Hello,

We build small drilling and tapping stations for shops that machine valve blocks and fittings. We need a motorised spindle unit on its own linear slide, bolted beside the workpiece. We expect to take 60 a year.

It has to accept HSK-A50 holders (DIN 69893), up to 3 kg with the tool. It should turn at 3000 rpm both ways, with 5 N m continuous and 14 N m for short peaks. We need a 150 mm working stroke, 2.7 kN of thrust and 250 mm/s rapid. At full feed the collet must stand at least 50 mm past the front of the unit. Operators change tools by hand, and most of our stations have no compressed air.

The unit lies level on our table, with the spindle axis 150 mm above it. We drill the table to your pattern but can only bolt from above. Please stay within 950 mm length over the whole travel, holder included, 320 mm width without our plugs, and 230 mm height. Two people have to place it, so no more than 60 kg. Some customers hang a drill bush plate on the front, so leave somewhere to fix one.

Drives and controller are ours, in a cabinet with 400 V three-phase and 2.25 kW of nominal motor power set aside. A fitter should be able to disconnect the unit without opening that cabinet.

Coolant and chips land on everything. People also lean on whatever is within reach, so allow for 200 N on any cover. Stations run two shifts, and we want 20,000 hours at full thrust and speed before the spindle bearings are due.

This is a middle to upper price product. A stopped station costs our customers more than a good unit, but we do compete on price.

Regards,
Station design

---

**What the thrust does to the layout**

The spindle axis is fixed at 150 mm and the height at 230, so I have 80 mm above the axis. The 2.7 kN of drilling thrust enters on that axis and must leave through a feed drive somewhere below it.

The first choice is what moves. A quill would keep the motor still, but at full feed it adds its 150 mm stroke to the tool's overhang, and it needs a sliding spline that must not rattle when a tap reverses. I move the whole head instead. The collet then stays 130 mm ahead of the housing at every position.

The second choice is where the spindle motor goes. Above the housing, whose top is at 192, an 84 mm motor would reach 276. Beside it the motor would fit, but it brings a belt, its tension and its pull on the rear bearings. In line costs only length, and there is length to spare. The motor drives the shaft 1:1 through a backlash-free jaw coupling rated at 40 N m, against a 14 N m peak.

**Feed drive and slide**

A 5 mm lead at 3000 rpm gives 250 mm/s. A 2.4 N m motor then pushes 2.4 × 2π × 0.9 / 0.005 = 2.71 kN. A 10 mm lead would need 4.8 N m for the same thrust and give speed that nobody asked for. So it is a ground 20 × 5 ball screw with a 0.75 kW servo behind the base, coupled to it directly.

The screw lies 44 mm above the table, 106 mm below the spindle. The thrust therefore tips the saddle with 2700 × 0.106 = 286 N m. The blocks are 125 mm apart along the rails, so each of the four sees about 1.15 kN, which is light work for size 20, whose blocks are rated well above 10 kN. The rails stand 132 mm apart on ground seats, each against a ground shoulder.

The base is milled from continuous-cast iron bar, and so is the spindle housing. At 60 a year I would rather pay for cutting than for patterns. The base has a channel for the screw, notches in its foot that drain the channel, and eight M10 holes from above. The saddle uncovers each of these at one end of its stroke, once bellows and rear cover are off. The rear pair then lies under the spindle motor, with 92 mm above the channel's floor for a short key.

The saddle is nickel-plated C45, 16 mm thick, with a 14 mm plinth under the head. Both screw supports are ground to one centre height. A 2 mm fitting plate between nut bracket and saddle is ground to the gap measured at assembly. Sideways, the nut bracket can shift 0.5 mm each way and the free support 0.3 mm, until the screw is in line.

**Spindle**

Three 7007 bearings of 40 degrees sit at the front: two in tandem against the thrust, and the third back to back with them behind a pair of 8 mm spacers. At this angle 2700 N counts as 0.57 × 2700 = 1.54 kN. On a set of 25 kN that is (25/1.54)³ = 4280 million turns, or about 24,000 h at 3000 rpm. Two 7006 bearings at the rear slide in their bore, so the shaft can grow with heat. One lock nut closes the inner stack, and the front cap nips the outer rings.

The shaft is case-hardened 16MnCr5, with the taper and face ground last. Without air, the holder is clamped by a bought manual cartridge that pulls 11 kN. Two bayonet lugs hold the cartridge in the shaft: 11,000 / 72 mm² = 153 MPa. If a fifth of that pull is spent on the taper, friction on the face still carries about 8,800 × 0.1 × 0.022 = 19 N m, above the 14 N m peak.

Having no air also rules out an air purge. A nose ring turns in the cap as a labyrinth, with a chamber and two 4 mm drains behind its disc. Then come a second gap and an FKM shaft seal on the ring's hardened hub.

The housing is 92 mm wide, which leaves 2.5 mm of iron between its bolt holes and the front bearing seat. Tightening the bolts will squeeze the seat, by an estimated 7 to 9 microns, still to be tested. So the seats are ground with the housing bolted to a fixture at 25 N m, and it is always bolted down at that torque. Four M8 at 25 N m give about 15.6 kN each, and at a friction of 0.1 they hold 6.2 kN against the 2.7 kN thrust.

**Keeping chips out and hands up**

A bellows closes the front, a cover that travels with the saddle closes the rear, and two fixed guards close the sides with 2 mm of gap to the cover. At the forward steel stops the bellows still has 33 mm. Its 22 walls of 1.2 mm and two 1 mm collars need 28.4.

The rear cover's screws lie 11 mm ahead of the saddle's rear face, so a hand 283 mm behind that face would pull on them with 200 × 283 / 11 = 5.1 kN and bend the bare sheet. The feed motor lies 5 mm below it. Two 16 mm rods in the saddle's rear face carry the cover. With the hand midway between them, each takes 139 N at its end, which gives 69 MPa and 0.55 mm of sag. A hand over one rod doubles that, and the moment also passes the 6.3 mm neck of the rod's M8 stud, which isn't calculated. The guards rest on two arms each. With a hand on a guard's top, near its tail, the worst place that I have calculated is the tab on the rear arm. The cover's skirt passes 2 mm above this tab and comes within 3 mm behind it at the forward steel stops, and ahead of it the guard's long window begins, so a wider tab would gain little. In 2 mm sheet a hand at the outer rear corner would give (200 × 33 + 146 × 3) / 20 = 352 MPa, the yield of S355. So the guards are 3 mm thick, and the same hand gives 7,038 / 45 = 156 MPa. That is still too near what DC01 bears, so they are S355. The other sheet parts are 2 mm DC01, cut by laser and bent, which needs no tools of their own at this volume.

**Ends of travel**

Software limits come first and limit switches next. Polyurethane buffers meet the nut bracket 5 mm past each end, and steel stops follow 6 mm later. If the feed motor drives into the front stops at its 8 kN peak, the free support's two M6 screws see about 10.5 kN each, or 523 MPa. Class 8.8 yields at 640 MPa, which leaves little in hand. The screws' class isn't in the model yet, and the sum lets the foot pivot on its very edge, so both must be settled before I can say that they hold.

**Cables**

The spindle motor's two leads and the saddle's earth wire drop through a split entry in the cover into an energy chain. The chain lies on its side and turns behind the feed motor at a radius of 75 mm, over ten times the thickest lead of 7 mm. Five keyed sockets in the far wall of a sheet tray take your cables. Three inductive switches plug into a distributor, so one can be changed alone.

**Assembly and service**

Rails and blocks go on the base first. The screw, built up aside with its supports, is lowered onto its dowels, and the feed motor, tray and switches follow. Then come fitting plate, saddle, cover, end plate, bellows and guards. The head is built aside, lowered on, swivelled about its front dowel until a test bar runs parallel to the feed, and bolted. The bellows and its two frames change as one piece.

**Check against the brief**

- Stroke 150 mm, rapid 250 mm/s: met.
- Thrust: missed by a little as a continuous load. 2.71 kN at the nut leaves 14 N for the friction of wipers and bellows, which is too little; what remains at the tool is to be tested. For short cuts the motor's peak covers it.
- 3000 rpm both ways: met, 1:1 from a 3000 rpm motor.
- Spindle torque: missed by a little. 5 N m and 14 N m are the motor's own ratings. The drag of the shaft seal and bearings comes off both, and 5 N m at 3000 rpm is 1.57 kW against a nominal 1.5 kW, so the torque at the tool is to be tested.
- Motor power: met with these motors, 1.5 + 0.75 = 2.25 kW nominal. Full thrust and torque at the tool need stronger ones, and 5 N m at 3000 rpm alone makes it 1.57 + 0.75 = 2.32 kW. Can your cabinet give more, or do you accept slightly less at the tool? The release waits for your answer. If it can, the drive must hold a stronger feed motor to the present 8 kN peak, as the front stops' screws have little in hand, and a longer motor needs a longer opening in the tray.
- HSK-A50 and 3 kg of holder and tool: met, 29 N of weight against 11 kN of pull.
- Collet past the front: met, 62 mm.
- Length: met, 834 mm over the working stroke and 856 between the steel stops.
- Width: met, 289 mm over the sockets. Height: met, 208 mm over the motor's plug. Spindle axis: met, 150 mm above the table.
- Mass: met by estimate, about 50 kg.
- Spindle bearings: not shown yet. Thrust alone gives 24,000 h, but only 6 % more load would bring that down to 20,000 h. The effect of preload and side forces must be worked out before release and is to be tested, as are grease and shaft seal.
- 200 N on covers: not shown at the rear cover. Its rods see 83 MPa when the hand is at the middle of the very rear edge, but their studs must be worked out with the hand over one rod, and made thicker if they fall short. Nor is it shown at the guards' outer rear corners: the tabs see 156 MPa against 355, but the notch above each tab leaves 4 mm of the guard's top. These notches and the narrow strips outside the guards' long windows are not calculated, and must be before release. Corners and strips are both to be tested. Missed at the bellows, which has no support under its folds. Before release a front cover that carries a hand and still closes into 33 mm must replace it; I have not found one yet.
- Coolant and chips: to be tested.
- Bolting from above: met, with bellows and rear cover off, and a short key for the rear pair.
- Drill bush plate: met, two seats with threads and pin holes on the end plate.
- Disconnecting at the unit: met.
- Price: not costed; that must be done before release.

The weak spots are my own trade-offs. Friction holds the head's alignment, so it must be set again whenever the head has been off. The same goes for a crash at the feed motor's 8 kN peak, which is more than the 6.2 kN that the bolts hold. That stays open: can your drive keep the feed below 6.2 kN? The bearing seats are round only at 25 N m. The feed has no brake, so the unit must lie level. The life of the ball screw and its bearings depends on how much of each cycle runs at full thrust. I need your cycle to work it out, and it is to be tested.

The model that follows still has the bellows and the motors described here.

design.py (build123d, millimetres) builds the pieces and their assembly, and ends with product, the parts list, where each made piece names the folder of its shop programs. Its other words: bodies: what moves as one, the first standing still; joins: how the copies of a body hold; joints: a tree, each at 0 in the pose drawn; stops: copies that meet at the end of a range; couples: gears, screws, belts and cables; cables: drawn only; order: each copy with the way it comes from, and how far; show: about six seconds of the product at work; stands: false if it is held, hung or bolted down; mounted: what a wall, door or bench holds; slings: cloth or cord fast to two bodies; yearly: how many are made in a year; spec: the ratings, loads, sizes and flows of such a product; drives: what moves each axis; tools: tool points with their payload; unit: two parts of one bought reducer or screw; tolerances: datums, sizes and fits that matter, by piece. Part 1 of 4:

FILE: design.py
"""Linear slide spindle unit: a direct-driven HSK-A50 spindle on a ball screw feed slide.

x runs along the feed toward the tool, from the front of the end plate; z = 0 is the underside of the base.
"""
from math import cos, pi, radians, sin, tan
from typing import NamedTuple

from build123d import *


# ---------------------------------------------------------------- shop standards
PITCH = {4: 0.7, 5: 0.8, 6: 1, 8: 1.25, 10: 1.5}
TAP_DRILL = {4: 3.3, 5: 4.2, 6: 5, 8: 6.8, 10: 8.5}
CLEARANCE = {4: 4.5, 5: 5.5, 6: 6.6, 8: 9, 10: 11}
COUNTERBORE = {4: 8, 5: 9.5, 6: 11, 8: 14, 10: 18}
DRILL_POINT = 140
LEAD_IN = 0.5
SPIGOT_PLAY = 0.03
SLEEVE_PLAY = 0.05
PRESS, IRON_PRESS, SLIP = -0.02, -0.01, 0.03  # holes for m6 dowels: in the steel or the iron that keeps the dowel, and in the piece that is lifted off
FLOAT = 0.5  # a slot lets its dowel move so far each way
SHEET, BEND_R = 2, 2
BEND_OUT = SHEET + BEND_R
RELIEF = 2
UP, DOWN, FORE, AFT, FAR, NEAR = (0, 0, 1), (0, 0, -1), (1, 0, 0), (-1, 0, 0), (0, 1, 0), (0, -1, 0)
BOTH = (-1, 1)

# ---------------------------------------------------------------- the two axes
STROKE_BACK, STROKE_FORE, OVERRUN = 35, 115, 5
CRUSH = 6  # the buffers give so far before the steel stops meet; covers, bellows and blocks are still clear there
SPINDLE_Z = 150
SCREW_Z = 44
LEAD = 5

# ---------------------------------------------------------------- end plate
PLATE_T, PLATE_W, PLATE_H, PLATE_R = 20, 210, 70, 3
PLATE_SCREW_YS, PLATE_SCREW_Z, PLATE_SINK = (-81, -43, 43, 81), 9, 12
PLATE_DOWEL_Y, PLATE_DOWEL_Z = 66, 30
RECESS_L, RECESS_W, RECESS_Z, RECESS_DEPTH = 68, 16, 21, 12
SEAT_Y, SEAT_Z, SEAT_R, SEAT_PIN_ANGLE = 60, 50, 16, 60  # two seats for a drill bush plate
STRIP_SCREW_X, STRIP_SCREW_YS = -11, (-70, 0, 70)
BRACKET_SCREW_X, BRACKET_SCREW_ZS = -7, (12, 30)

# ---------------------------------------------------------------- base and guides
BASE_X, BASE_L = -PLATE_T, 426
BASE_END = BASE_X - BASE_L
FOOT_W, FOOT_H, DECK_W, DECK_H = 112, 22, 156, 38
CHANNEL_W, FLOOR_H, SHOULDER_H = 88, 16, 3
LUG_W, LUG_L, LUG_H, LUG_R = 180, 25, 20, 10
MOUNT_XS, MOUNT_Y, MOUNT_SINK, MOUNT_DOWEL_XS = (-50, -145, -200, -305), 32, 11, (-60, -415)  # the saddle uncovers each screw at one end of its stroke
DRAIN_XS, DRAIN_W, DRAIN_Y = (-72, -172, -270, -415), 18, 47  # notches in the foot open both lower corners of the channel, in each of its three rooms
RAIL_Y, RAIL_X, RAIL_L, RAIL_PITCH, RAIL_END = 66, -37, 400, 60, 20  # size 20 profile rail
RAIL_W, RAIL_H, RAIL_GRIP, RAIL_CAP_T = 20, 17.5, 9, 3
RAIL_EDGE = RAIL_Y - RAIL_W / 2
RAIL_SCREW_XS = [RAIL_X - RAIL_END - k * RAIL_PITCH for k in range(7)]
GUIDE_H, BLOCK_W, BLOCK_L, BLOCK_GAP, BLOCK_HOLES = 30, 44, 77.5, 4.6, (36, 32)
BLOCK_XS = (-227, -352)

# ---------------------------------------------------------------- saddle
SADDLE_X, SADDLE_Z = -183, DECK_H + GUIDE_H
SADDLE_L, SADDLE_W, SADDLE_T = 214, 204, 16
SADDLE_TOP = SADDLE_Z + SADDLE_T
SADDLE_EDGE, OPENING_EDGE = 1, 1.5
PLINTH_W, PLINTH_H, PLINTH_R = 90, 14, 4
LEDGE_L, LEDGE_W, LEDGE_H = 20, 196, 5
TAB_RELIEF_D = 6  # the cutter that clears the edge under each tab's bend
REFERENCE_H = 3  # shoulder for the master blocks
OPENING_X, OPENING_Y, OPENING_L, OPENING_W = -289, 67, 60, 20
BLOCK_SINK = 9
SPARE_M5, SPARE_M4 = [(-218, -67), (-245, -93)], [(-271, -97), (-308, -97)]
TAB_SCREW_X, TAB_SCREW_YS = -194, (-75, -56, 56, 75)
COVER_SCREW_X, COVER_SCREW_YS = -386, (-84, -52, 52, 84)

# ---------------------------------------------------------------- spindle head
HOUSING_L, HOUSING_W, HOUSING_TOP, HOUSING_CHAMFER = 137, 92, 42, 5
HOUSING_FOOT = SPINDLE_Z - SADDLE_TOP - PLINTH_H
HOUSING_BOLT_XS, HOUSING_BOLT_Y, NOTCH_W, NOTCH_DEPTH, NOTCH_EDGE = (-215, -292), 38, 15, 13, 1
# The head is lined up with the feed by a test bar at assembly. It swivels about its front dowel, as far as the rear dowel's wider hole lets it, and its
# foot is scraped for height. Its bolts are tightened to the torque at which the bearing seats were ground, so that these are round in use
HOUSING_DOWELS = [(-198, -22), (-308, 22)]
SWIVEL_HOLE, HOUSING_TORQUE = 8.5, 25  # mm and N m
CAP_D, CAP_T, CAP_PCD, CAP_SINK, JACK_PCD = 96, 11, 78, 8, 76
SPIGOT_L, O_CORD, O_GROOVE_W, O_GROOVE_DEPTH, O_GROOVE_AT = 6, 1.5, 2.15, 1.2, 1.5
CAP_SPIGOT_L, LABYRINTH_GAP = 14, 0.3
CHAMBER_END, CAP_DRAIN_D, CAP_DRAIN_AT, CAP_DRAIN_ANGLES = 2.5, 4, 5, (255, 285)  # the chamber behind the nose ring's disc, and its drains
SEAL_BORE, SEAL_D, SEAL_W = 42, 55, 7  # DIN 3760
ADAPTER_X = SADDLE_X - HOUSING_L
ADAPTER_FRONT, NECK_L, ADAPTER_REAR, NECK_D = 13, 17, 17, 85
ADAPTER_L = ADAPTER_FRONT + NECK_L + ADAPTER_REAR
ADAPTER_POCKET_W, ADAPTER_POCKET_DEPTH, ADAPTER_POCKET_FLOOR, ADAPTER_POCKET_R = 12, 7, 30.8, 1.6
ADAPTER_BORE, ADAPTER_SPIGOT, COUPLING_ROOM = 60, 68, 62
MOTOR_X = ADAPTER_X - ADAPTER_L
MOTOR_SIZE, MOTOR_PILOT, MOTOR_PCD, MOTOR_SHAFT, MOTOR_SHAFT_L = 84, 80, 100, 19, 40  # IEC 60072 flange FF100
MOTOR_FLANGE, MOTOR_BODY, MOTOR_SHIELD, MOTOR_CAP, PILOT_L, TIE_BOLT_PCD = 8, 104, 6, 30, 3, 75
MOTOR_ROTOR, MOTOR_STACK = 50, 58


class Plug(NamedTuple):
    """An angled plug on the motor: its place, the width of its flange, its barrel and the barrel's height."""
    x: float
    width: float
    barrel: float
    height: float


POWER_PLUG, FEEDBACK_PLUG = Plug(-456, 30, 17, 7.5), Plug(-492, 24, 13, 5)

# HSK-A50 to DIN 69893: the taper measures 38 in its gauge plane, 5 behind the face
NOSE_X = -137
HSK_FLANGE, HSK_FLANGE_L, HSK_TAPER, HSK_GAUGE_AT, HSK_SHANK, HSK_SLOPE = 50, 26, 38, 5, 25, 1 / 20
HSK_KEY_D, HSK_KEY_AT = 6, 7.5
HSK_SLOT, HSK_DRIVER, HSK_SLOT_DEPTHS = 10.54, 10.3, (4.5, 7.5)  # the two drive slots differ, so that a holder goes in one way only
HOLDER_L, HOLDER_NECK, HOLDER_STEP_AT, COLLET_NUT_D, COLLET_NUT_L = 84, 34, 42, 42, 20  # ER25 to ISO 15488
RING_X, RING_BAND_D, RING_BAND_L, RING_D, RING_HOLE = -164, 55, 6, 60, 4
RING_DISC_L, RING_NECK_D, RING_WEB = 5, 54, 2.5


class Bearing(NamedTuple):
    """Bore, outside and width, and the diameters of the inner and the outer ring's shoulder."""
    bore: float
    outside: float
    width: float
    inner: float
    outer: float


# Bearing stack and shaft
# The first two front bearings stand in tandem and share the thrust, the third back to back against them. At 40 degrees, 2700 N count as 1.54 kN
# on a set of 25 kN: 24,000 h at 3000 rpm. The rear pair floats. The two spacers make up for what the front bearings lack in width.
FRONT = Bearing(35, 62, 14, 44, 54)  # 7007
REAR = Bearing(30, 55, 13, 38, 47)  # 7006
SPACER_L, LONG_SPACER_L, REAR_RING_L, LOCK_NUT_D, LOCK_NUT_L = 8, 13, 7, 45, 12
FRONT_X = SADDLE_X - CAP_SPIGOT_L
SPACER_X = FRONT_X - 2 * FRONT.width
FRONT_XS = [FRONT_X, FRONT_X - FRONT.width, SPACER_X - SPACER_L]
LONG_SPACER_X = FRONT_XS[-1] - FRONT.width
REAR_XS = [LONG_SPACER_X - LONG_SPACER_L - k * REAR.width for k in range(2)]
REAR_RING_X = REAR_XS[1] - REAR.width
LOCK_NUT_X = REAR_RING_X - REAR_RING_L
NOSE_L, JOURNAL_END, THREAD_FROM, THREAD_TO, SHAFT_L, TAIL_D = 48, 113, 155, 171, 188, 24
SHAFT_PITCH, THREAD_RELIEF_W, THREAD_RELIEF_D = 1.5, 3, 27.7
UNDERCUT_R, UNDERCUT, UNDERCUT_W, UNDERCUT_ANGLE = 0.8, 0.3, 2.5, 15  # DIN 509 E 0.8 x 0.3
SOCKET_RELIEF_D = 36.7
SOCKET_L, CARTRIDGE_D, CARTRIDGE_L, TAPER_SCREW_AT = 25.5, 22, 42, 30
# The cartridge's two lugs pass two slots and turn a quarter in the groove behind; they take its 11 kN on 72 mm2
BAYONET_AT, BAYONET_GROOVE_D, BAYONET_SLOT_W, BAYONET_R, ROOT_R = 36, 30.5, 12, 9, 0.5
HUB_X = NOSE_X - THREAD_TO

# ---------------------------------------------------------------- feed drive
# The screw is lined up with the rails at assembly. In height: both supports are ground to one centre height and stand on the ground floor, and the
# fitting plate is ground to the measured gap over the nut bracket. Sideways: the nut bracket floats in its slots and is tightened at the rear end
# of the stroke, then the free support, with the saddle run forward to just short of its screws.
SCREW_D, SCREW_TAIL_D = 20, 12
NUT_D, NUT_L, NUT_FLANGE_D, NUT_FLANGE_T, NUT_FLATS, NUT_PCD = 36, 50, 58, 10, 44, 47  # DIN 69051 flanged nut
LUBRICATOR_D, LUBRICATOR_L = 35, 10
NUT_SCREW_ANGLES = (-45, 0, 45, 135, 180, 225)
NUT_BRACKET_X, NUT_BRACKET_L, BLOCK_PIECE_W, NUT_BRACKET_DROP = -250, 40, 84, 24
NUT_BRACKET_SCREW_XS, NUT_BRACKET_SCREW_Y, NUT_BRACKET_DOWEL = (-260, -280), 33, (-280, 21)
FITTING_T = 2
BUFFER_D, REAR_BUFFER_L, FRONT_BUFFER_L, BUFFER_Y, BUFFER_Z, BUFFER_STUD = 15, 20, 30, 34, 30, 8  # 970 and 650 N/mm a pair: the axis' 8.7 J are spent in 4.2 and 5.2
STOP_ACROSS, STOP_Y, STOP_Z, STOP_STUD = 10, 35, 54, 8
THRUST = Bearing(15, 35, 11, 21.5, 28.5)  # 7202
FIXED_X = NUT_BRACKET_X - NUT_BRACKET_L - STROKE_BACK - OVERRUN - REAR_BUFFER_L
FIXED_L, FREE_L, SUPPORT_TOP = 32, 20, 22
FREE_X = NUT_BRACKET_X + STROKE_FORE + OVERRUN + FRONT_BUFFER_L + FREE_L
SUPPORT_SCREW_Y, SUPPORT_DOWEL_Y, SUPPORT_SINK = 26, 36, 6.5
FIXED_SCREW_XS, FREE_SCREW_X = (FIXED_X - 9, FIXED_X - 23), FREE_X - FREE_L / 2
FIXED_DOWEL_X = FIXED_X - FIXED_L / 2
LID_SIZE, LID_T, LID_R, LID_SPIGOT, LID_SCREW, LID_BORE = 43, 6, 5, 2, 16.5, 22
THRUST_XS = [FIXED_X - LID_SPIGOT - k * THRUST.width for k in range(2)]
COLLAR_X, COLLAR_L = THRUST_XS[1] - THRUST.width, 8
FEED_NUT_X, FEED_NUT_D, FEED_NUT_L = COLLAR_X - COLLAR_L, 25, 8
FLOATING_X = FREE_X - 5
FEED_PLATE_T, FEED_PLATE_ZS, FEED_PLATE_CHAMFER = 14, (1, 86), 12
FEED_PLATE_SCREW_Y, FEED_PLATE_SCREW_ZS, FEED_PLATE_DOWEL_Z, FEED_PLATE_DRAIN = 50, (9, 31), 20, 5
FEED_MOTOR_X = BASE_END - FEED_PLATE_T
FEED_SIZE, FEED_PILOT, FEED_PCD, FEED_SHAFT_L = 80, 70, 90, 35  # 80 mm servo flange
FEED_BODY, FEED_CAP, FEED_ROTOR, FEED_STACK = 88, 30, 40, 46
FEED_LEAD_XS, FEED_LEAD_Y = (FEED_MOTOR_X - 72, FEED_MOTOR_X - 106), FEED_SIZE / 2 + 13


class Coupling(NamedTuple):
    """A jaw coupling: outside, length of a hub, gap between the hubs, root of the jaws, clamp screw and its radius."""
    d: float
    hub: float
    gap: float
    root: float
    screw: int
    screw_r: float


SPINDLE_COUPLING = Coupling(51, 18, 18, 28, 5, 18)
FEED_COUPLING = Coupling(40, 17, 16, 21, 5, 14)
FEED_HUB_X = FEED_MOTOR_X + FEED_SHAFT_L + FEED_COUPLING.gap + FEED_COUPLING.hub
CLAMP_SEAT = 3  # the screw heads stay inside the hubs' circle
HOOD_X, HOOD_L, HOOD_W, HOOD_FOOT_W, HOOD_TOP = FIXED_X - FIXED_L - 2, 60, 56, 86, SADDLE_Z - 1
HOOD_SCREWS = [(HOOD_X - x, s * 36) for x in (10, 50) for s in BOTH]

# ---------------------------------------------------------------- covers
COVER_X, COVER_Z = SADDLE_X - SADDLE_L + LEDGE_L, SADDLE_TOP + LEDGE_H
COVER_L, COVER_W, COVER_TAIL_W, SKIRT_L = 360, 210, 144, 303
SKIRT_STEP, SKIRT_FRONT, SKIRT_REAR, SKIRT_R = 96, 36, 46, 8
BEARER_D, BEARER_L, BEARER_Y, BEARER_STUD, BEARER_STUD_L, BEARER_NECK, BEARER_NECK_L = 16, 200, 66, 8, 12, 6.3, 2
BEARER_Z = COVER_Z - BEARER_D / 2
GUARD_X, GUARD_Y, GUARD_TOP, GUARD_L, GUARD_W, GUARD_DEPTH = -17.5, 107, 88, 392, 30, 34
GUARD_T, GUARD_END_DEPTH, GUARD_END_L, GUARD_END_GAP = 3, 87, 18, 0.5  # thicker than the other sheet, for a hand at the outer rear corner
WINDOW_XS, WINDOW_W, WINDOW_DEPTH, LIP_DEPTH = (-315, -134), 15, 20, 13
GUARD_NOTCH_X, GUARD_NOTCH_W, GUARD_NOTCH_IN, GUARD_NOTCH_DEPTH = -339, 24, 26, 8
BRACKET_H, BRACKET_LEG, BRACKET_R = 38, 17, 3
BRACKET_Z = sum(BRACKET_SCREW_ZS) / 2
ARM_X, ARM_W, ARM_SCREW_PITCH, ARM_GRIP, ARM_SCREW_Z, GUARD_SCREW_Z = -219, 30, 18, 5, 33, 60
ARM_OUTLINE = [(0, 23), (4, 23), (29, 52), (29, 64), (24, 64), (24, 54, 5.5), (11, 41, 5.5), (0, 41)]
# A second arm carries each guard's tail by a tab that is bent in under the cover's skirt
TAIL_ARM_X, TAIL_ARM_TOP, TAIL_ARM_SCREW_Z, TAIL_TAB_Y, TAIL_SCREW_Y = -329, 48, 31, 90, 96
TAIL_ARM_OUTLINE = [(0, 23), (6, 23), (26, 46), (26, TAIL_ARM_TOP), (12, TAIL_ARM_TOP), (12, 38, 5.5), (0, 38)]
BELLOWS_W, BELLOWS_TOP, BELLOWS_BOTTOM, FOLDS, FOLD_DEPTH = 193, 87, 56, 11, 12
BELLOWS_X = BASE_X - SHEET
BELLOWS_L = BELLOWS_X - SADDLE_X - SHEET
STRIP_W, STRIP_END = 162, -3
FRAME_WINDOW_Z = 72
TAB_YS, TAB_END, TAB_R = (50, 82), -203, 3

# ---------------------------------------------------------------- switches and wiring
FLAG_X, FLAG_Y, FLAG_L, FLAG_W, FLAG_H, FLAG_PITCH = -223, 95, 50, 10, 14, 36
SWITCH_TRIP, SWITCH_GAP, SWITCH_L = 2, 1, 39  # a limit switch trips so far past the stroke; gap to the flag
REAR_LIMIT_X, FRONT_LIMIT_X = FLAG_X - FLAG_L / 2 - STROKE_BACK - SWITCH_TRIP, FLAG_X + FLAG_L / 2 + STROKE_FORE + SWITCH_TRIP
SWITCH_XS, SWITCH_TOP = (REAR_LIMIT_X, REAR_LIMIT_X + 16, FRONT_LIMIT_X), SADDLE_Z - FLAG_H - SWITCH_GAP
SWITCH_BRACKET_XS, SWITCH_BRACKET_L, SWITCH_BRACKET_W, SWITCH_BRACKET_H = (REAR_LIMIT_X + 8, FRONT_LIMIT_X), 44, 28, 18
SWITCH_BRACKET_Z, SWITCH_SCREW_Z, SWITCH_SCREW_PITCH, SWITCH_SLOT = 20, 31, 12, (32, 8.4)
CLIP_XS, CLIP_Z, CLIP_OUT, CLIP_DROP = (-140, -230), 14, 3, 8
DISTRIBUTOR_X, DISTRIBUTOR_Z, DISTRIBUTOR_L, DISTRIBUTOR_SIZE, DISTRIBUTOR_GRIP = -400, 30, 76, 16, 10
DISTRIBUTOR_SCREW_XS, PORT_XS, PORT_THREAD, SWITCH_PLUG_L = (-33, 33), (18, 0, -18), 5, 26
PORT_Y = DECK_W / 2 + DISTRIBUTOR_SIZE

# The energy chain lies on its side under the cover and runs round behind the feed motor: one end on the far skirt, the other on the tray's near wall
TRAY_Z, TRAY_FAR, TRAY_END, TRAY_TOP, TRAY_FOOT_YS = 40, 137, -730, 69, (-55, 125)
TRAY_GAP_Y, TRAY_GAP_END, TRAY_BAY_X, TRAY_BAY_Y, TRAY_TAB_Y = 42, -630, -486, 72, 76  # room for the feed motor to be drawn back, and for its leads
TRAY_SCREW_Y, TRAY_SCREW_ZS = 49, (51, 63)
CHAIN_R, CHAIN_PITCH, CHAIN_LINKS, CHAIN_T, CHAIN_W, CHAIN_WALL, CHAIN_BAR = 75, 20, 17, 20, 28, 3, 8
CHAIN_MOVING_X, CHAIN_FIXED_X, CHAIN_END_L, CHAIN_FOOT, CHAIN_SCREW_PITCH = -585, -545, 30, 6, 14
CHAIN_X = (CHAIN_MOVING_X + CHAIN_FIXED_X - CHAIN_LINKS * CHAIN_PITCH + pi * CHAIN_R) / 2  # centre of the bend
CHAIN_Y, CHAIN_Z = COVER_W / 2 - SHEET - CHAIN_T / 2 - CHAIN_R, TRAY_Z + 1 + CHAIN_W / 2
CHAIN_MOUTH_XS, CHAIN_SCREW_ZS = (CHAIN_FIXED_X + CHAIN_END_L, CHAIN_MOVING_X + CHAIN_END_L), [CHAIN_Z + s * CHAIN_SCREW_PITCH / 2 for s in BOTH]
CHAIN_SCREW_XS = [x - CHAIN_END_L / 2 for x in CHAIN_MOUTH_XS]
TRAY_NEAR = CHAIN_Y - CHAIN_R - CHAIN_T / 2 - SHEET
SOCKET_D, SOCKET_PITCH, SOCKET_HOLE, SOCKET_BACK, SOCKET_THREAD = 15.2, 1.41, 15.5, 26, 7  # Pg 9
SOCKET_X, SOCKET_STEP, SOCKET_Z = -485, 45, 19
SOCKETS = {name: SOCKET_X - k * SOCKET_STEP for k, name in enumerate(("switches", "feed power", "feed feedback", "spindle power", "spindle feedback"))}


class Lead(NamedTuple):
    """A lead that moves: its diameter, its place in the cable entry, and its height in the chain."""
    d: float
    x: float
    z: float


ENTRY_X, ENTRY_Y, ENTRY_SIZE, ENTRY_GRIP, ENTRY_WINDOW, ENTRY_SCREW_PITCH = -486, 87, (76, 26, 12), 4, (44, 19), 64  # the motor's plugs pass the window
ENTRY_SCREWS = [(ENTRY_X + s * ENTRY_SCREW_PITCH / 2, ENTRY_Y) for s in BOTH]
EARTH_LEAD, POWER_LEAD, FEEDBACK_LEAD = Lead(3.5, ENTRY_X + 14, 47.5), Lead(7, ENTRY_X, 54.5), Lead(6, ENTRY_X - 14, 62)
CLINCH_HOLE, CLINCH_SHANK = 5.4, 0.9
BASE_EARTH, SADDLE_EARTH = (BASE_END - FEED_PLATE_T / 2, FOOT_W / 2, 41), (-338, 66, SADDLE_TOP)
LUG_T, LUG_REACH, LUG_BARREL = 0.8, 16, 4.5


# ================================================================ holes
class Holes(NamedTuple):
    """Like holes: their mouths, the way in, the drilled size, and a thread, a counterbore or a reamed length; a slot is that length milled out each way."""
    places: list
    way: tuple
    d: float
    depth: float
    through: bool = False
    thread: float = 0
    thread_depth: float = 0
    sink_d: float = 0
    sink: float = 0
    reamed: float = 0
    slot: tuple = ()


def tapped(size, places, way, depth, through=False):
    drilled = depth if through else depth + 3 * PITCH[size]
    return Holes(places, way, TAP_DRILL[size], drilled, through, thread=size, thread_depth=depth)


def cleared(size, places, way, depth, sink=0):
    return Holes(places, way, CLEARANCE[size], depth, True, sink_d=COUNTERBORE[size] if sink else 0, sink=sink)


def reamed(d, places, way, depth, through=False, fit=PRESS):
    return Holes(places, way, d - 0.2, depth if through else depth + 0.5, through, sink_d=d + fit, reamed=depth)


def dowelled(d, places, way, depth, through=False, floating=False):
    """For a pair of dowels, in the piece that is lifted off: a round hole, and a slot along their line for the error of the pitch. A floating piece has two slots."""
    line = tuple(FLOAT * (Vector(places[1]) - Vector(places[0])).normalized())
    holes = reamed(d, places, way, depth, through, SLIP)
    return [holes._replace(slot=line)] if floating else [holes._replace(places=places[:1]), holes._replace(places=places[1:], slot=line)]


def ring(pcd, angles):
    """Places (y, z) on a bolt circle."""
    return [(pcd / 2 * cos(radians(a)), pcd / 2 * sin(radians(a))) for a in angles]


CORNERS = (45, 135, 225, 315)
BLOCK_SCREWS = [(x + i * BLOCK_HOLES[0] / 2, s * RAIL_Y + j * BLOCK_HOLES[1] / 2) for x in BLOCK_XS for s in BOTH for i in BOTH for j in BOTH]
RAIL_SCREWS = [(x, s * RAIL_Y) for s in BOTH for x in RAIL_SCREW_XS]
SUPPORT_SCREWS = [(x, s * SUPPORT_SCREW_Y) for x in (*FIXED_SCREW_XS, FREE_SCREW_X) for s in BOTH]
SUPPORT_DOWELS = [(x, s * SUPPORT_DOWEL_Y) for x in (FIXED_DOWEL_X, FREE_SCREW_X) for s in BOTH]
HOUSING_BOLTS = [(x, s * HOUSING_BOLT_Y) for x in HOUSING_BOLT_XS for s in BOTH]
HOUSING_FOOT_DOWELS = [(x - SADDLE_X, y, -HOUSING_FOOT) for x, y in HOUSING_DOWELS]
NUT_BRACKET_SCREWS = [(x, s * NUT_BRACKET_SCREW_Y) for x in NUT_BRACKET_SCREW_XS for s in BOTH]
NUT_BRACKET_DOWELS = [(NUT_BRACKET_DOWEL[0], s * NUT_BRACKET_DOWEL[1]) for s in BOTH]
LID_SCREWS = [(i * LID_SCREW, j * LID_SCREW) for i in BOTH for j in BOTH]
FEED_PLATE_SCREWS = [(s * FEED_PLATE_SCREW_Y, z) for s in BOTH for z in FEED_PLATE_SCREW_ZS]
ARM_SCREW_XS = [s * ARM_SCREW_PITCH / 2 for s in BOTH]
SWITCH_SCREW_XS = [x + s * SWITCH_SCREW_PITCH / 2 for x in SWITCH_BRACKET_XS for s in BOTH]
FLAG_SCREW_XS = [s * FLAG_PITCH / 2 for s in BOTH]
PLINTH_TOP = SADDLE_T + PLINTH_H
SUPPORT_FOOT = SCREW_Z - FLOOR_H
NUT_BRACKET_TOP = SADDLE_Z - FITTING_T - SCREW_Z
TRAY_SCREWS = [(s * TRAY_SCREW_Y, z) for s in BOTH for z in TRAY_SCREW_ZS]
ARM_REACH, TAIL_SCREW_REACH = GUARD_Y - DECK_W / 2, TAIL_SCREW_Y - DECK_W / 2

MOUNT_DOWEL_HOLES = reamed(10, [(x - BASE_X, 0, 0) for x in MOUNT_DOWEL_XS], UP, FLOOR_H, True, fit=0)
BASE_HOLES = [
    tapped(5, [(x - BASE_X, y, DECK_H) for x, y in RAIL_SCREWS], DOWN, DECK_H - FOOT_H, True),
    tapped(6, [(x - BASE_X, y, FLOOR_H) for x, y in SUPPORT_SCREWS], DOWN, FLOOR_H, True),
    reamed(6, [(x - BASE_X, y, FLOOR_H) for x, y in SUPPORT_DOWELS], DOWN, 10, fit=IRON_PRESS),
    tapped(4, [(x - BASE_X, y, FLOOR_H) for x, y in HOOD_SCREWS], DOWN, 8),
    cleared(10, [(x - BASE_X, s * MOUNT_Y, FLOOR_H) for x in MOUNT_XS for s in BOTH], DOWN, FLOOR_H, MOUNT_SINK),
    MOUNT_DOWEL_HOLES,
    tapped(8, [(0, y, PLATE_SCREW_Z) for y in PLATE_SCREW_YS], AFT, 14),
    reamed(6, [(0, s * PLATE_DOWEL_Y, PLATE_DOWEL_Z) for s in BOTH], AFT, 10, fit=IRON_PRESS),
    tapped(6, [(-BASE_L, y, z) for y, z in FEED_PLATE_SCREWS], FORE, 13),
    reamed(6, [(-BASE_L, s * FEED_PLATE_SCREW_Y, FEED_PLATE_DOWEL_Z) for s in BOTH], FORE, 10, fit=IRON_PRESS),
    *[tapped(5, [(arm + x - BASE_X, s * DECK_W / 2, z) for x in ARM_SCREW_XS], (0, -s, 0), 10)
      for arm, z in ((ARM_X, ARM_SCREW_Z), (TAIL_ARM_X, TAIL_ARM_SCREW_Z)) for s in BOTH],
    tapped(4, [(DISTRIBUTOR_X + x - BASE_X, DECK_W / 2, DISTRIBUTOR_Z) for x in DISTRIBUTOR_SCREW_XS], NEAR, 8),
    tapped(5, [(x - BASE_X, DECK_W / 2, SWITCH_SCREW_Z) for x in SWITCH_SCREW_XS], NEAR, 10),
    tapped(4, [(x - BASE_X, FOOT_W / 2, CLIP_Z) for x in CLIP_XS], NEAR, 8.5),
]
PLATE_HOLES = [
    cleared(8, [(0, y, PLATE_SCREW_Z) for y in PLATE_SCREW_YS], AFT, PLATE_T, PLATE_SINK),
    tapped(4, [(0, s * (SEAT_Y + y), SEAT_Z + z) for s in BOTH for y, z in ring(2 * SEAT_R, (0, 180))], AFT, 8),
    Holes([(0, s * (SEAT_Y + y), SEAT_Z + z) for s in BOTH for y, z in ring(2 * SEAT_R, (SEAT_PIN_ANGLE, SEAT_PIN_ANGLE + 180))], AFT, 4, 6),
    *dowelled(6, [(-PLATE_T, s * PLATE_DOWEL_Y, PLATE_DOWEL_Z) for s in BOTH], FORE, 7),
    tapped(4, [(STRIP_SCREW_X, y, PLATE_H) for y in STRIP_SCREW_YS], DOWN, 8),
    *[tapped(4, [(BRACKET_SCREW_X, s * PLATE_W / 2, z) for z in BRACKET_SCREW_ZS], (0, -s, 0), 8) for s in BOTH],
]
SADDLE_HOLES = [
    cleared(5, [(x - SADDLE_X, y, SADDLE_T) for x, y in BLOCK_SCREWS], DOWN, SADDLE_T, BLOCK_SINK),
    cleared(8, [(x - SADDLE_X, y, PLINTH_TOP) for x, y in NUT_BRACKET_SCREWS], DOWN, PLINTH_TOP, 9),
    cleared(4, [(FLAG_X + x - SADDLE_X, FLAG_Y, SADDLE_T) for x in FLAG_SCREW_XS], DOWN, SADDLE_T, 5),
    tapped(8, [(x - SADDLE_X, y, PLINTH_TOP) for x, y in HOUSING_BOLTS], DOWN, 21),
    reamed(8, [(x - SADDLE_X, y, PLINTH_TOP) for x, y in HOUSING_DOWELS], DOWN, 11),
    tapped(5, [(COVER_SCREW_X - SADDLE_X, y, SADDLE_T + LEDGE_H) for y in COVER_SCREW_YS], DOWN, 10),
    tapped(5, [(x - SADDLE_X, y, SADDLE_T) for x, y in SPARE_M5], DOWN, 10),
    tapped(4, [(x - SADDLE_X, y, SADDLE_T) for x, y in SPARE_M4 + [(TAB_SCREW_X, y) for y in TAB_SCREW_YS]], DOWN, 8),
    *dowelled(6, [(x - SADDLE_X, y, 0) for x, y in NUT_BRACKET_DOWELS], UP, 9, floating=True),
    tapped(5, [(SADDLE_EARTH[0] - SADDLE_X, SADDLE_EARTH[1], SADDLE_T)], DOWN, 10),
    tapped(BEARER_STUD, [(-SADDLE_L, s * BEARER_Y, BEARER_Z - SADDLE_Z) for s in BOTH], FORE, BEARER_STUD_L + 2),
]
HOUSING_HOLES = [
    cleared(8, [(x - SADDLE_X, y, HOUSING_TOP - NOTCH_DEPTH) for x, y in HOUSING_BOLTS], DOWN, HOUSING_TOP - NOTCH_DEPTH + HOUSING_FOOT),
    reamed(8, HOUSING_FOOT_DOWELS[:1], UP, 10, fit=SLIP),
    Holes(HOUSING_FOOT_DOWELS[1:], UP, SWIVEL_HOLE, 10),
    tapped(8, [(0, y, z) for y, z in ring(CAP_PCD, CORNERS)], AFT, 15),
    tapped(5, [(-HOUSING_L, y, z) for y, z in ring(MOTOR_PCD, CORNERS)], FORE, 12),
]
CAP_HOLES = [
    cleared(8, [(CAP_T, y, z) for y, z in ring(CAP_PCD, CORNERS)], AFT, CAP_T, CAP_SINK),
    tapped(4, [(CAP_T, y, z) for y, z in ring(JACK_PCD, (0, 90, 180, 270))], AFT, CAP_T, True),
]
CAP_DRAINS = [Holes([(CAP_DRAIN_AT, y, z)], (0, -2 * y / CAP_D, -2 * z / CAP_D), CAP_DRAIN_D, (CAP_D - RING_D) / 2, True)
              for y, z in ring(CAP_D, CAP_DRAIN_ANGLES)]
ADAPTER_HOLES = [
    cleared(5, [(0, y, z) for y, z in ring(MOTOR_PCD, CORNERS)], AFT, ADAPTER_FRONT - ADAPTER_POCKET_DEPTH),
    tapped(6, [(-ADAPTER_L, y, z) for y, z in ring(MOTOR_PCD, CORNERS)], FORE, ADAPTER_REAR, True),
]
SHAFT_HOLES = [
    *[Holes([(-HSK_KEY_AT, 0, s * HSK_FLANGE / 2)], (0, 0, -s), HSK_KEY_D, 8, True) for s in BOTH],
    *[tapped(6, [(-TAPER_SCREW_AT, 0, s * HSK_FLANGE / 2)], (0, 0, -s), 15, True) for s in BOTH],
]
RING_HOLES = [Holes([(NOSE_X - TAPER_SCREW_AT - RING_X, 0, s * RING_BAND_D / 2)], (0, 0, -s), RING_HOLE, 4, True) for s in BOTH]
NUT_BRACKET_HOLES = [
    tapped(6, [(0, y, z) for y, z in ring(NUT_PCD, NUT_SCREW_ANGLES)], AFT, 12),
    tapped(8, [(x - NUT_BRACKET_X, y, NUT_BRACKET_TOP) for x, y in NUT_BRACKET_SCREWS], DOWN, 16),
    reamed(6, [(x - NUT_BRACKET_X, y, NUT_BRACKET_TOP) for x, y in NUT_BRACKET_DOWELS], DOWN, 10),
]
FIXED_HOLES = [
    tapped(4, [(0, y, z) for y, z in LID_SCREWS] + [(0, s * BUFFER_Y, BUFFER_Z - SCREW_Z) for s in BOTH], AFT, 9),
    cleared(6, [(x - FIXED_X, s * SUPPORT_SCREW_Y, SUPPORT_TOP) for x in FIXED_SCREW_XS for s in BOTH], DOWN, SUPPORT_TOP + SUPPORT_FOOT, SUPPORT_SINK),
    tapped(5, [(0, s * STOP_Y, STOP_Z - SCREW_Z) for s in BOTH], AFT, 10),
    *dowelled(6, [(FIXED_DOWEL_X - FIXED_X, s * SUPPORT_DOWEL_Y, -SUPPORT_FOOT) for s in BOTH], UP, 7),
]
FREE_HOLES = [
    tapped(4, [(-FREE_L, s * BUFFER_Y, BUFFER_Z - SCREW_Z) for s in BOTH], FORE, 9),
    cleared(6, [(-FREE_L / 2, s * SUPPORT_SCREW_Y, SUPPORT_TOP) for s in BOTH], DOWN, SUPPORT_TOP + SUPPORT_FOOT, SUPPORT_SINK),
    tapped(5, [(-FREE_L, s * STOP_Y, STOP_Z - SCREW_Z) for s in BOTH], FORE, 10),
    *dowelled(6, [(-FREE_L / 2, s * SUPPORT_DOWEL_Y, -SUPPORT_FOOT) for s in BOTH], UP, 7, floating=True),
]
LID_HOLES = [cleared(4, [(LID_T, y, z) for y, z in LID_SCREWS], AFT, LID_T)]
FEED_PLATE_HOLES = [
    cleared(6, [(0, y, z - SCREW_Z) for y, z in FEED_PLATE_SCREWS], AFT, FEED_PLATE_T),
    *dowelled(6, [(0, s * FEED_PLATE_SCREW_Y, FEED_PLATE_DOWEL_Z - SCREW_Z) for s in BOTH], AFT, FEED_PLATE_T, True),
    tapped(6, [(0, y, z) for y, z in ring(FEED_PCD, CORNERS)], AFT, FEED_PLATE_T, True),
    tapped(5, [(0, y, z - SCREW_Z) for y, z in TRAY_SCREWS], AFT, FEED_PLATE_T, True),
    tapped(5, [(BASE_EARTH[0] - BASE_END, BASE_EARTH[1], BASE_EARTH[2] - SCREW_Z)], NEAR, 10),
    Holes([(-FEED_PLATE_T / 2, 0, FEED_PLATE_ZS[0] - SCREW_Z)], UP, FEED_PLATE_DRAIN, SCREW_Z - FEED_PLATE_ZS[0] - FEED_PILOT / 2 + 1, True),
]
ARM_HOLES = [
    cleared(5, [(x, ARM_REACH, ARM_SCREW_Z) for x in ARM_SCREW_XS], NEAR, ARM_REACH, ARM_REACH - ARM_GRIP),
    tapped(4, [(x, ARM_REACH, GUARD_SCREW_Z) for x in ARM_SCREW_XS], NEAR, 5, True),
]
TAIL_ARM_HOLES = [
    cleared(5, [(x, TAIL_ARM_OUTLINE[2][0], TAIL_ARM_SCREW_Z) for x in ARM_SCREW_XS], NEAR, TAIL_ARM_OUTLINE[2][0], TAIL_ARM_OUTLINE[2][0] - ARM_GRIP),
    tapped(4, [(x, TAIL_SCREW_REACH, TAIL_ARM_TOP) for x in ARM_SCREW_XS], DOWN, 5.5),
]
FITTING_HOLES = [cleared(size, [(x - NUT_BRACKET_X, y, FITTING_T) for x, y in places], DOWN, FITTING_T)
                 for size, places in ((8, NUT_BRACKET_SCREWS), (6, NUT_BRACKET_DOWELS))]
BEARER_HOLES = [Holes([(BEARER_D - BEARER_L, BEARER_D / 2, 0)], NEAR, 6, BEARER_D, True)]  # for a tommy bar
FLAG_HOLES = [tapped(4, [(x, 0, 0) for x in FLAG_SCREW_XS], DOWN, FLAG_H, True)]


# ================================================================ modelling helpers
ON_END = (Align.CENTER, Align.CENTER, Align.MIN)


def toward(place, way):
    """A place whose z axis points along way."""
    return Plane(origin=place, z_dir=way).location


def outline(corners, plane=Plane.XY):
    """A sketch through corners (u, v) or (u, v, radius)."""
    with BuildSketch(plane) as sketch:
        Polygon(*[corner[:2] for corner in corners], align=None)
        for u, v, *radius in corners:
            if radius:
                fillet(sketch.vertices().sort_by_distance((u, v, 0))[0], radius[0])
    return sketch.sketch


def oblong(length, width, plane):
    with BuildSketch(plane) as sketch:
        SlotOverall(length, width)
    return sketch.sketch


def mirrored(half):
    """A whole outline from its half on the +u side."""
    return half + [(-u, *rest) for u, *rest in reversed(half)]


def turn(profile, mode=Mode.ADD):
    """Revolves a profile of (x, diameter) or (x, diameter, radius) about the x axis."""
    revolve(outline([(x, d / 2, *radius) for x, d, *radius in profile]), Axis.X, mode=mode)


def rod(d, x0, x1, mode=Mode.ADD):
    with Locations(toward((min(x0, x1), 0, 0), FORE)):
        Cylinder(d / 2, abs(x1 - x0), align=ON_END, mode=mode)


def block(xs, ys, zs, mode=Mode.ADD):
    with Locations((sum(xs) / 2, sum(ys) / 2, sum(zs) / 2)):
        Box(*(abs(b - a) for a, b in (xs, ys, zs)), mode=mode)


def span(width, middle=0):
    return middle - width / 2, middle + width / 2


def pierce(d, places, way, depth):
    with Locations(*[toward(place, way) for place in places]):
        Cylinder(d / 2, depth, align=ON_END, mode=Mode.SUBTRACT)


def drill(patterns):
    """Cuts holes: lead-in, thread, counterbore or reamed length, drilled length and point."""
    for h in patterns:
        r = h.d / 2
        if h.reamed and not h.slot:
            steps = [(h.sink_d / 2 + LEAD_IN, 0), (h.sink_d / 2, LEAD_IN), (h.sink_d / 2, h.reamed), (r, h.reamed)]
        elif h.thread:
            steps = [(h.thread / 2, 0), (h.thread / 2, h.thread_depth), (r, h.thread_depth)]
        elif h.sink:
            steps = [(h.sink_d / 2, -h.sink), (h.sink_d / 2, h.sink), (r, h.sink)]
        else:
            steps = [(r, 0)]
        tip = 0 if h.through else r / tan(radians(DRILL_POINT / 2))
        steps = steps[:-1] if steps[-1][1] == h.depth else steps + [(r, h.depth)]
        with BuildPart() as tool:
            revolve(outline([(0, steps[0][1]), *steps, (0, h.depth + tip)], Plane.XZ), Axis.Z)
        with Locations(*[toward(place, h.way) for place in h.places]):
            add(tool.part, mode=Mode.SUBTRACT)
        for place in h.places if h.slot else ():
            for width, depth, taper in ((h.sink_d, h.reamed, 0), (h.sink_d + 2 * LEAD_IN, LEAD_IN, 45)):
                extrude(oblong(2 * FLOAT + width, width, Plane(place, h.slot, h.way)), depth, taper=taper, mode=Mode.SUBTRACT)


def angle_section(u, v, sheet=SHEET):
    """A bent sheet's section: outer corner at the origin, legs to u and to v."""
    a, b = sheet * u / abs(u), sheet * v / abs(v)
    return [(0, 0, sheet + BEND_R), (u, 0), (u, b), (a, b, BEND_R), (a, v), (0, v)]


def shifted(corners, du, dv):
    return [(u + du, v + dv, *rest) for u, v, *rest in corners]


def bush(bore, outside, length):
    """Profile of a ring from x = 0 back, with its edges broken."""
    c = 0.3
    return [(0, bore + 2 * c), (0, outside - 2 * c), (-c, outside), (c - length, outside), (-length, outside - 2 * c),
            (-length, bore + 2 * c), (c - length, bore), (-c, bore)]


def o_ring_spigot(d, way, length=SPIGOT_L):
    """Profile of a spigot with its O-ring groove, from its root at x = 0."""
    seat, root = d - SPIGOT_PLAY, d - 2 * O_GROOVE_DEPTH
    rows = [(0, seat), (O_GROOVE_AT, seat), (O_GROOVE_AT, root), (O_GROOVE_AT + O_GROOVE_W, root), (O_GROOVE_AT + O_GROOVE_W, seat),
            (length - LEAD_IN, seat), (length, seat - 2 * LEAD_IN)]
    return [(way * x, dia) for x, dia in rows]


# ================================================================ made pieces: the slide
def make_base():
    """Origin: front face, underside."""
    section = mirrored([(FOOT_W / 2, 0), (FOOT_W / 2, FOOT_H), (DECK_W / 2, FOOT_H), (DECK_W / 2, DECK_H), (RAIL_EDGE, DECK_H),
                        (RAIL_EDGE, DECK_H + SHOULDER_H), (CHANNEL_W / 2, DECK_H + SHOULDER_H), (CHANNEL_W / 2, FLOOR_H)])
    with BuildPart() as base:
        extrude(outline(section, Plane.YZ), BASE_L, dir=AFT)
        for s in BOTH:
            lug = [(0, s * CHANNEL_W / 2), (0, s * LUG_W / 2), (-LUG_L, s * LUG_W / 2), (-LUG_L, s * FOOT_W / 2, LUG_R),
                   (-2 * LUG_L, s * FOOT_W / 2), (-2 * LUG_L, s * CHANNEL_W / 2)]
            extrude(outline(lug), FOOT_H, dir=UP)
            block((0, -LUG_L), (s * DECK_W / 2, s * LUG_W / 2), (LUG_H, FOOT_H), Mode.SUBTRACT)
        with BuildSketch():
            with Locations(*[(x - BASE_X, s * (DRAIN_Y + DRAIN_W / 2)) for x in DRAIN_XS for s in BOTH]):
                SlotCenterToCenter(DRAIN_W, DRAIN_W, rotation=90)
        extrude(amount=FOOT_H, mode=Mode.SUBTRACT)
        drill(BASE_HOLES)
    return base.part


PLATE_OUTLINE = mirrored([(PLATE_W / 2, 0), (PLATE_W / 2, PLATE_H, PLATE_R)])


def make_end_plate():
    """Origin: front face, underside."""
    with BuildPart() as plate:
        extrude(outline(PLATE_OUTLINE, Plane.YZ), PLATE_T, dir=AFT)
        with BuildSketch(Plane.YZ):
            with Locations((0, RECESS_Z)):
                SlotOverall(RECESS_L, RECESS_W)
        extrude(amount=-RECESS_DEPTH, mode=Mode.SUBTRACT)
        drill(PLATE_HOLES)
    return plate.part


def make_saddle():
    """Origin: front face, underside."""
    plinth = mirrored([(PLINTH_W / 2 + 2 * PLINTH_R, SADDLE_T - 1), (PLINTH_W / 2 + 2 * PLINTH_R, SADDLE_T),
                       (PLINTH_W / 2, SADDLE_T, PLINTH_R), (PLINTH_W / 2, PLINTH_TOP)])
    with BuildPart() as saddle:
        block((0, -SADDLE_L), span(SADDLE_W), (0, SADDLE_T))
        chamfer(saddle.edges().filter_by(Axis.X).group_by(Axis.Z)[-1], SADDLE_EDGE)
        with BuildSketch():
            with Locations(*[(OPENING_X - SADDLE_X, s * OPENING_Y) for s in BOTH]):
                SlotOverall(OPENING_L, OPENING_W)
        extrude(amount=SADDLE_T, mode=Mode.SUBTRACT)
        chamfer([edge for wire in saddle.faces().sort_by(Axis.Z)[-1].inner_wires() for edge in wire.edges()], OPENING_EDGE)
        extrude(outline(plinth, Plane.YZ), HOUSING_L, dir=AFT)
        block((-SADDLE_L, LEDGE_L - SADDLE_L), span(LEDGE_W), (SADDLE_T, SADDLE_T + LEDGE_H))
        with BuildSketch(Plane.XY.offset(SADDLE_T - BEND_R)):
            with Locations(*[(TAB_RELIEF_D / 2 - BEND_R, s * sum(TAB_YS) / 2) for s in BOTH]):
                SlotCenterToCenter(TAB_YS[1] - TAB_YS[0], TAB_RELIEF_D, rotation=90)
        extrude(amount=PLINTH_H, mode=Mode.SUBTRACT)
        block((0, -SADDLE_L), (-SADDLE_W / 2, -RAIL_Y - BLOCK_W / 2), (0, -REFERENCE_H))
        drill(SADDLE_HOLES)
    return saddle.part


def bore_with_lead_in(d, x0, x1):
    """A bore from its mouth at x0 to x1."""
    way = 1 if x1 > x0 else -1
    turn([(x0, 0), (x0, d + 2 * LEAD_IN), (x0 + way * LEAD_IN, d), (x1, d), (x1, 0)], Mode.SUBTRACT)


def make_nut_bracket():
    """Origin: on the screw's axis, in the face that takes the nut's flange."""
    with BuildPart() as bracket:
        block((0, -NUT_BRACKET_L), span(BLOCK_PIECE_W), (-NUT_BRACKET_DROP, NUT_BRACKET_TOP))
        bore_with_lead_in(NUT_D, 0, -NUT_BRACKET_L)
        drill(NUT_BRACKET_HOLES)
    return bracket.part


def make_fitting_plate():
    """It fills the gap between nut bracket and saddle. Origin: middle of its front edge, underside."""
    with BuildPart() as plate:
        block((0, -NUT_BRACKET_L), span(BLOCK_PIECE_W), (0, FITTING_T))
        drill(FITTING_HOLES)
    return plate.part


FIXED_SEAT_L = LID_SPIGOT + 2 * THRUST.width
FIXED_SHOULDER_D = 29


def make_fixed_support():
    """Origin: on the screw's axis, in the front face."""
    with BuildPart() as support:
        block((0, -FIXED_L), span(BLOCK_PIECE_W), (-SUPPORT_FOOT, SUPPORT_TOP))
        bore_with_lead_in(THRUST.outside, 0, -FIXED_SEAT_L)
        rod(FIXED_SHOULDER_D, 0, -FIXED_L, Mode.SUBTRACT)
        drill(FIXED_HOLES)
    return support.part


def make_free_support():
    """Origin: on the screw's axis, in the front face."""
    with BuildPart() as support:
        block((0, -FREE_L), span(BLOCK_PIECE_W), (-SUPPORT_FOOT, SUPPORT_TOP))
        bore_with_lead_in(THRUST.outside, -FREE_L, 0)
        drill(FREE_HOLES)
    return support.part


LID_OUTLINE = mirrored([(LID_SIZE / 2, -LID_SIZE / 2, LID_R), (LID_SIZE / 2, LID_SIZE / 2, LID_R)])
LID_SPIGOT_D = THRUST.outside - 0.1


def make_bearing_cover():
    """Origin: on the screw's axis, in the face toward the support."""
    with BuildPart() as lid:
        extrude(outline(LID_OUTLINE, Plane.YZ), LID_T, dir=FORE)
        rod(LID_SPIGOT_D, 0, -LID_SPIGOT)
        rod(FIXED_SHOULDER_D, 0, -LID_SPIGOT, Mode.SUBTRACT)
        rod(LID_BORE, 0, LID_T, Mode.SUBTRACT)
        drill(LID_HOLES)
    return lid.part


COLLAR = bush(THRUST.bore + SLEEVE_PLAY, THRUST.inner, COLLAR_L)


def make_screw_collar():
    """It brings the lock nut out of the support, where a hook spanner reaches it."""
    with BuildPart() as collar:
        turn(COLLAR)
    return collar.part


FEED_PLATE_OUTLINE = shifted(mirrored([(FOOT_W / 2, FEED_PLATE_ZS[0]), (FOOT_W / 2, FEED_PLATE_ZS[1] - FEED_PLATE_CHAMFER),
                                       (FOOT_W / 2 - FEED_PLATE_CHAMFER, FEED_PLATE_ZS[1])]), 0, -SCREW_Z)


def make_feed_motor_plate():
    """Origin: on the screw's axis, in the face toward the base."""
    with BuildPart() as plate:
        extrude(outline(FEED_PLATE_OUTLINE, Plane.YZ), FEED_PLATE_T, dir=AFT)
        bore_with_lead_in(FEED_PILOT, -FEED_PLATE_T, 0)
        drill(FEED_PLATE_HOLES)
    return plate.part


def make_guard_arm():
    """Origin: in the face toward the base, at the height of the base's underside."""
    with BuildPart() as arm:
        extrude(outline(ARM_OUTLINE, Plane.YZ), ARM_W / 2, both=True)
        drill(ARM_HOLES)
    return arm.part


def make_tail_arm():
    """Origin: in the face toward the base, at the height of the base's underside."""
    with BuildPart() as arm:
        extrude(outline(TAIL_ARM_OUTLINE, Plane.YZ), ARM_W / 2, both=True)
        drill(TAIL_ARM_HOLES)
    return arm.part

BEARER = [(BEARER_STUD_L, BEARER_STUD - 2), (BEARER_STUD_L - 1, BEARER_STUD), (BEARER_NECK_L, BEARER_STUD), (BEARER_NECK_L, BEARER_NECK), (0, BEARER_NECK),
          (0, BEARER_D - 2 * LEAD_IN), (-LEAD_IN, BEARER_D), (1 - BEARER_L, BEARER_D), (-BEARER_L, BEARER_D - 2)]


def make_cover_bearer():
    """A rod that carries the rear cover when someone leans on it. Origin: its shoulder, on the saddle's rear face."""
    with BuildPart() as bearer:
        turn([(BEARER_STUD_L, 0), *BEARER, (-BEARER_L, 0)])
        drill(BEARER_HOLES)
    return bearer.part


def make_switch_flag():
    """Origin: middle of the face toward the saddle."""
    with BuildPart() as flag:
        block(span(FLAG_L), span(FLAG_W), (0, -FLAG_H))
        drill(FLAG_HOLES)
    return flag.part


# ================================================================ made pieces: the spindle head
HEAD_CORNER = [(HOUSING_W / 2, HOUSING_TOP - HOUSING_CHAMFER), (HOUSING_W / 2 - HOUSING_CHAMFER, HOUSING_TOP)]
FRONT_SEAT_L = SADDLE_X - LONG_SPACER_X
REAR_SEAT_END = SADDLE_X - LOCK_NUT_X
ADAPTER_SEAT_L = SPIGOT_L + 1
MOUTH = 1  # lead-in for an O-ring


def make_spindle_housing():
    """Origin: on the spindle's axis, in the front face."""
    seat = ADAPTER_SEAT_L - HOUSING_L
    bore = [(0, 0), (0, FRONT.outside + 2 * MOUTH), (-MOUTH, FRONT.outside), (-FRONT_SEAT_L, FRONT.outside),
            (-FRONT_SEAT_L, REAR.outside + 2 * LEAD_IN), (-FRONT_SEAT_L - LEAD_IN, REAR.outside), (-REAR_SEAT_END, REAR.outside),
            (-REAR_SEAT_END, COUPLING_ROOM), (seat, COUPLING_ROOM), (seat, ADAPTER_SPIGOT), (MOUTH - HOUSING_L, ADAPTER_SPIGOT),
            (-HOUSING_L, ADAPTER_SPIGOT + 2 * MOUTH), (-HOUSING_L, 0)]
    with BuildPart() as housing:
        extrude(outline(mirrored([(HOUSING_W / 2, -HOUSING_FOOT), *HEAD_CORNER]), Plane.YZ), HOUSING_L, dir=AFT)
        turn(bore, Mode.SUBTRACT)
        for x, y in HOUSING_BOLTS:
            notch = Plane((x - SADDLE_X, y * (1 + NOTCH_W / 2 / HOUSING_BOLT_Y), HOUSING_TOP), FAR, DOWN)
            extrude(oblong(2 * NOTCH_W, NOTCH_W, notch), NOTCH_DEPTH, mode=Mode.SUBTRACT)
            extrude(oblong(2 * (NOTCH_W + NOTCH_EDGE), NOTCH_W + 2 * NOTCH_EDGE, notch), NOTCH_EDGE, taper=45, mode=Mode.SUBTRACT)
        drill(HOUSING_HOLES)
    return housing.part


# What passes the gap round the nose ring's disc drops off its edge into the chamber and leaves by the drains. A second gap and the shaft seal follow
RING_DISC_END = RING_BAND_L + RING_DISC_L
CAP_STEP_X = NOSE_X - NOSE_L - RING_WEB - 0.5 - SADDLE_X
SEAL_X, SEAL_STOP_D = SEAL_W + LEAD_IN - CAP_SPIGOT_L, SEAL_BORE + 4
CAP_OUTSIDE = [(CAP_T, CAP_D - 2 * LEAD_IN), (CAP_T - LEAD_IN, CAP_D), (0, CAP_D), *o_ring_spigot(FRONT.outside, -1, CAP_SPIGOT_L)]
CAP_LABYRINTH = [(CAP_T, RING_D + 2 * LABYRINTH_GAP), (CHAMBER_END, RING_D + 2 * LABYRINTH_GAP), (CHAMBER_END, RING_NECK_D + 2 * LABYRINTH_GAP),
                 (CAP_STEP_X, RING_NECK_D + 2 * LABYRINTH_GAP), (CAP_STEP_X, SEAL_STOP_D)]
CAP_SEAL_SEAT = [(-CAP_SPIGOT_L, SEAL_D + 2 * LEAD_IN), (LEAD_IN - CAP_SPIGOT_L, SEAL_D), (SEAL_X, SEAL_D), (SEAL_X, SEAL_STOP_D)]


def make_front_cap():
    """Origin: on the axis, in the face toward the housing."""
    with BuildPart() as cap:
        turn(CAP_OUTSIDE + CAP_SEAL_SEAT + CAP_LABYRINTH[::-1])
        block(span(3 * CAP_T), span(HOUSING_W), (-CAP_D, HOUSING_TOP), Mode.INTERSECT)
        drill(CAP_HOLES + CAP_DRAINS)
    return cap.part


ADAPTER_OUTLINE = mirrored([(y, -z) for y, z in HEAD_CORNER[::-1]] + HEAD_CORNER)
PILOT_RECESS = PILOT_L + 0.5
ADAPTER_POCKETS = [shifted([(0, -ADAPTER_POCKET_W / 2), (ADAPTER_POCKET_DEPTH, -ADAPTER_POCKET_W / 2, ADAPTER_POCKET_R),
                            (ADAPTER_POCKET_DEPTH, ADAPTER_POCKET_W / 2, ADAPTER_POCKET_R), (0, ADAPTER_POCKET_W / 2)], -ADAPTER_FRONT, y)
                   for y, _ in ring(MOTOR_PCD, CORNERS[:2])]
ADAPTER_INSIDE = [(SPIGOT_L, ADAPTER_BORE), (PILOT_RECESS - ADAPTER_L, ADAPTER_BORE), (PILOT_RECESS - ADAPTER_L, MOTOR_PILOT),
                  (LEAD_IN - ADAPTER_L, MOTOR_PILOT), (-ADAPTER_L, MOTOR_PILOT + 2 * LEAD_IN)]


def make_motor_adapter():
    """Origin: on the axis, in the face toward the housing."""
    neck = (-ADAPTER_FRONT, -ADAPTER_FRONT - NECK_L)
    with BuildPart() as adapter:
        extrude(outline(ADAPTER_OUTLINE, Plane.YZ), ADAPTER_L, dir=AFT)
        turn([(neck[0], NECK_D), (neck[0], 2 * NECK_D), (neck[1], 2 * NECK_D), (neck[1], NECK_D)], Mode.SUBTRACT)
        turn([(0, 0), *o_ring_spigot(ADAPTER_SPIGOT, 1), (SPIGOT_L, 0)])
        turn([(SPIGOT_L, 0), *ADAPTER_INSIDE, (-ADAPTER_L, 0)], Mode.SUBTRACT)
        for pocket in ADAPTER_POCKETS:  # for the screw heads, open to the top and the underside
            for s in BOTH:
                extrude(outline(pocket, Plane.XY.offset(s * ADAPTER_POCKET_FLOOR)), HOUSING_TOP, dir=(0, 0, s), mode=Mode.SUBTRACT)
        drill(ADAPTER_HOLES)
    return adapter.part


def hsk_taper(depth):
    return HSK_TAPER - 2 * HSK_SLOPE * (depth - HSK_GAUGE_AT)


def undercut(x, d):
    """Profile of the relief for the grinding wheel, from its shoulder at x out to the journal."""
    ramp = UNDERCUT / tan(radians(UNDERCUT_ANGLE))
    return [(x, d - 2 * UNDERCUT, UNDERCUT_R), (x - UNDERCUT_W + ramp, d - 2 * UNDERCUT), (x - UNDERCUT_W, d)]
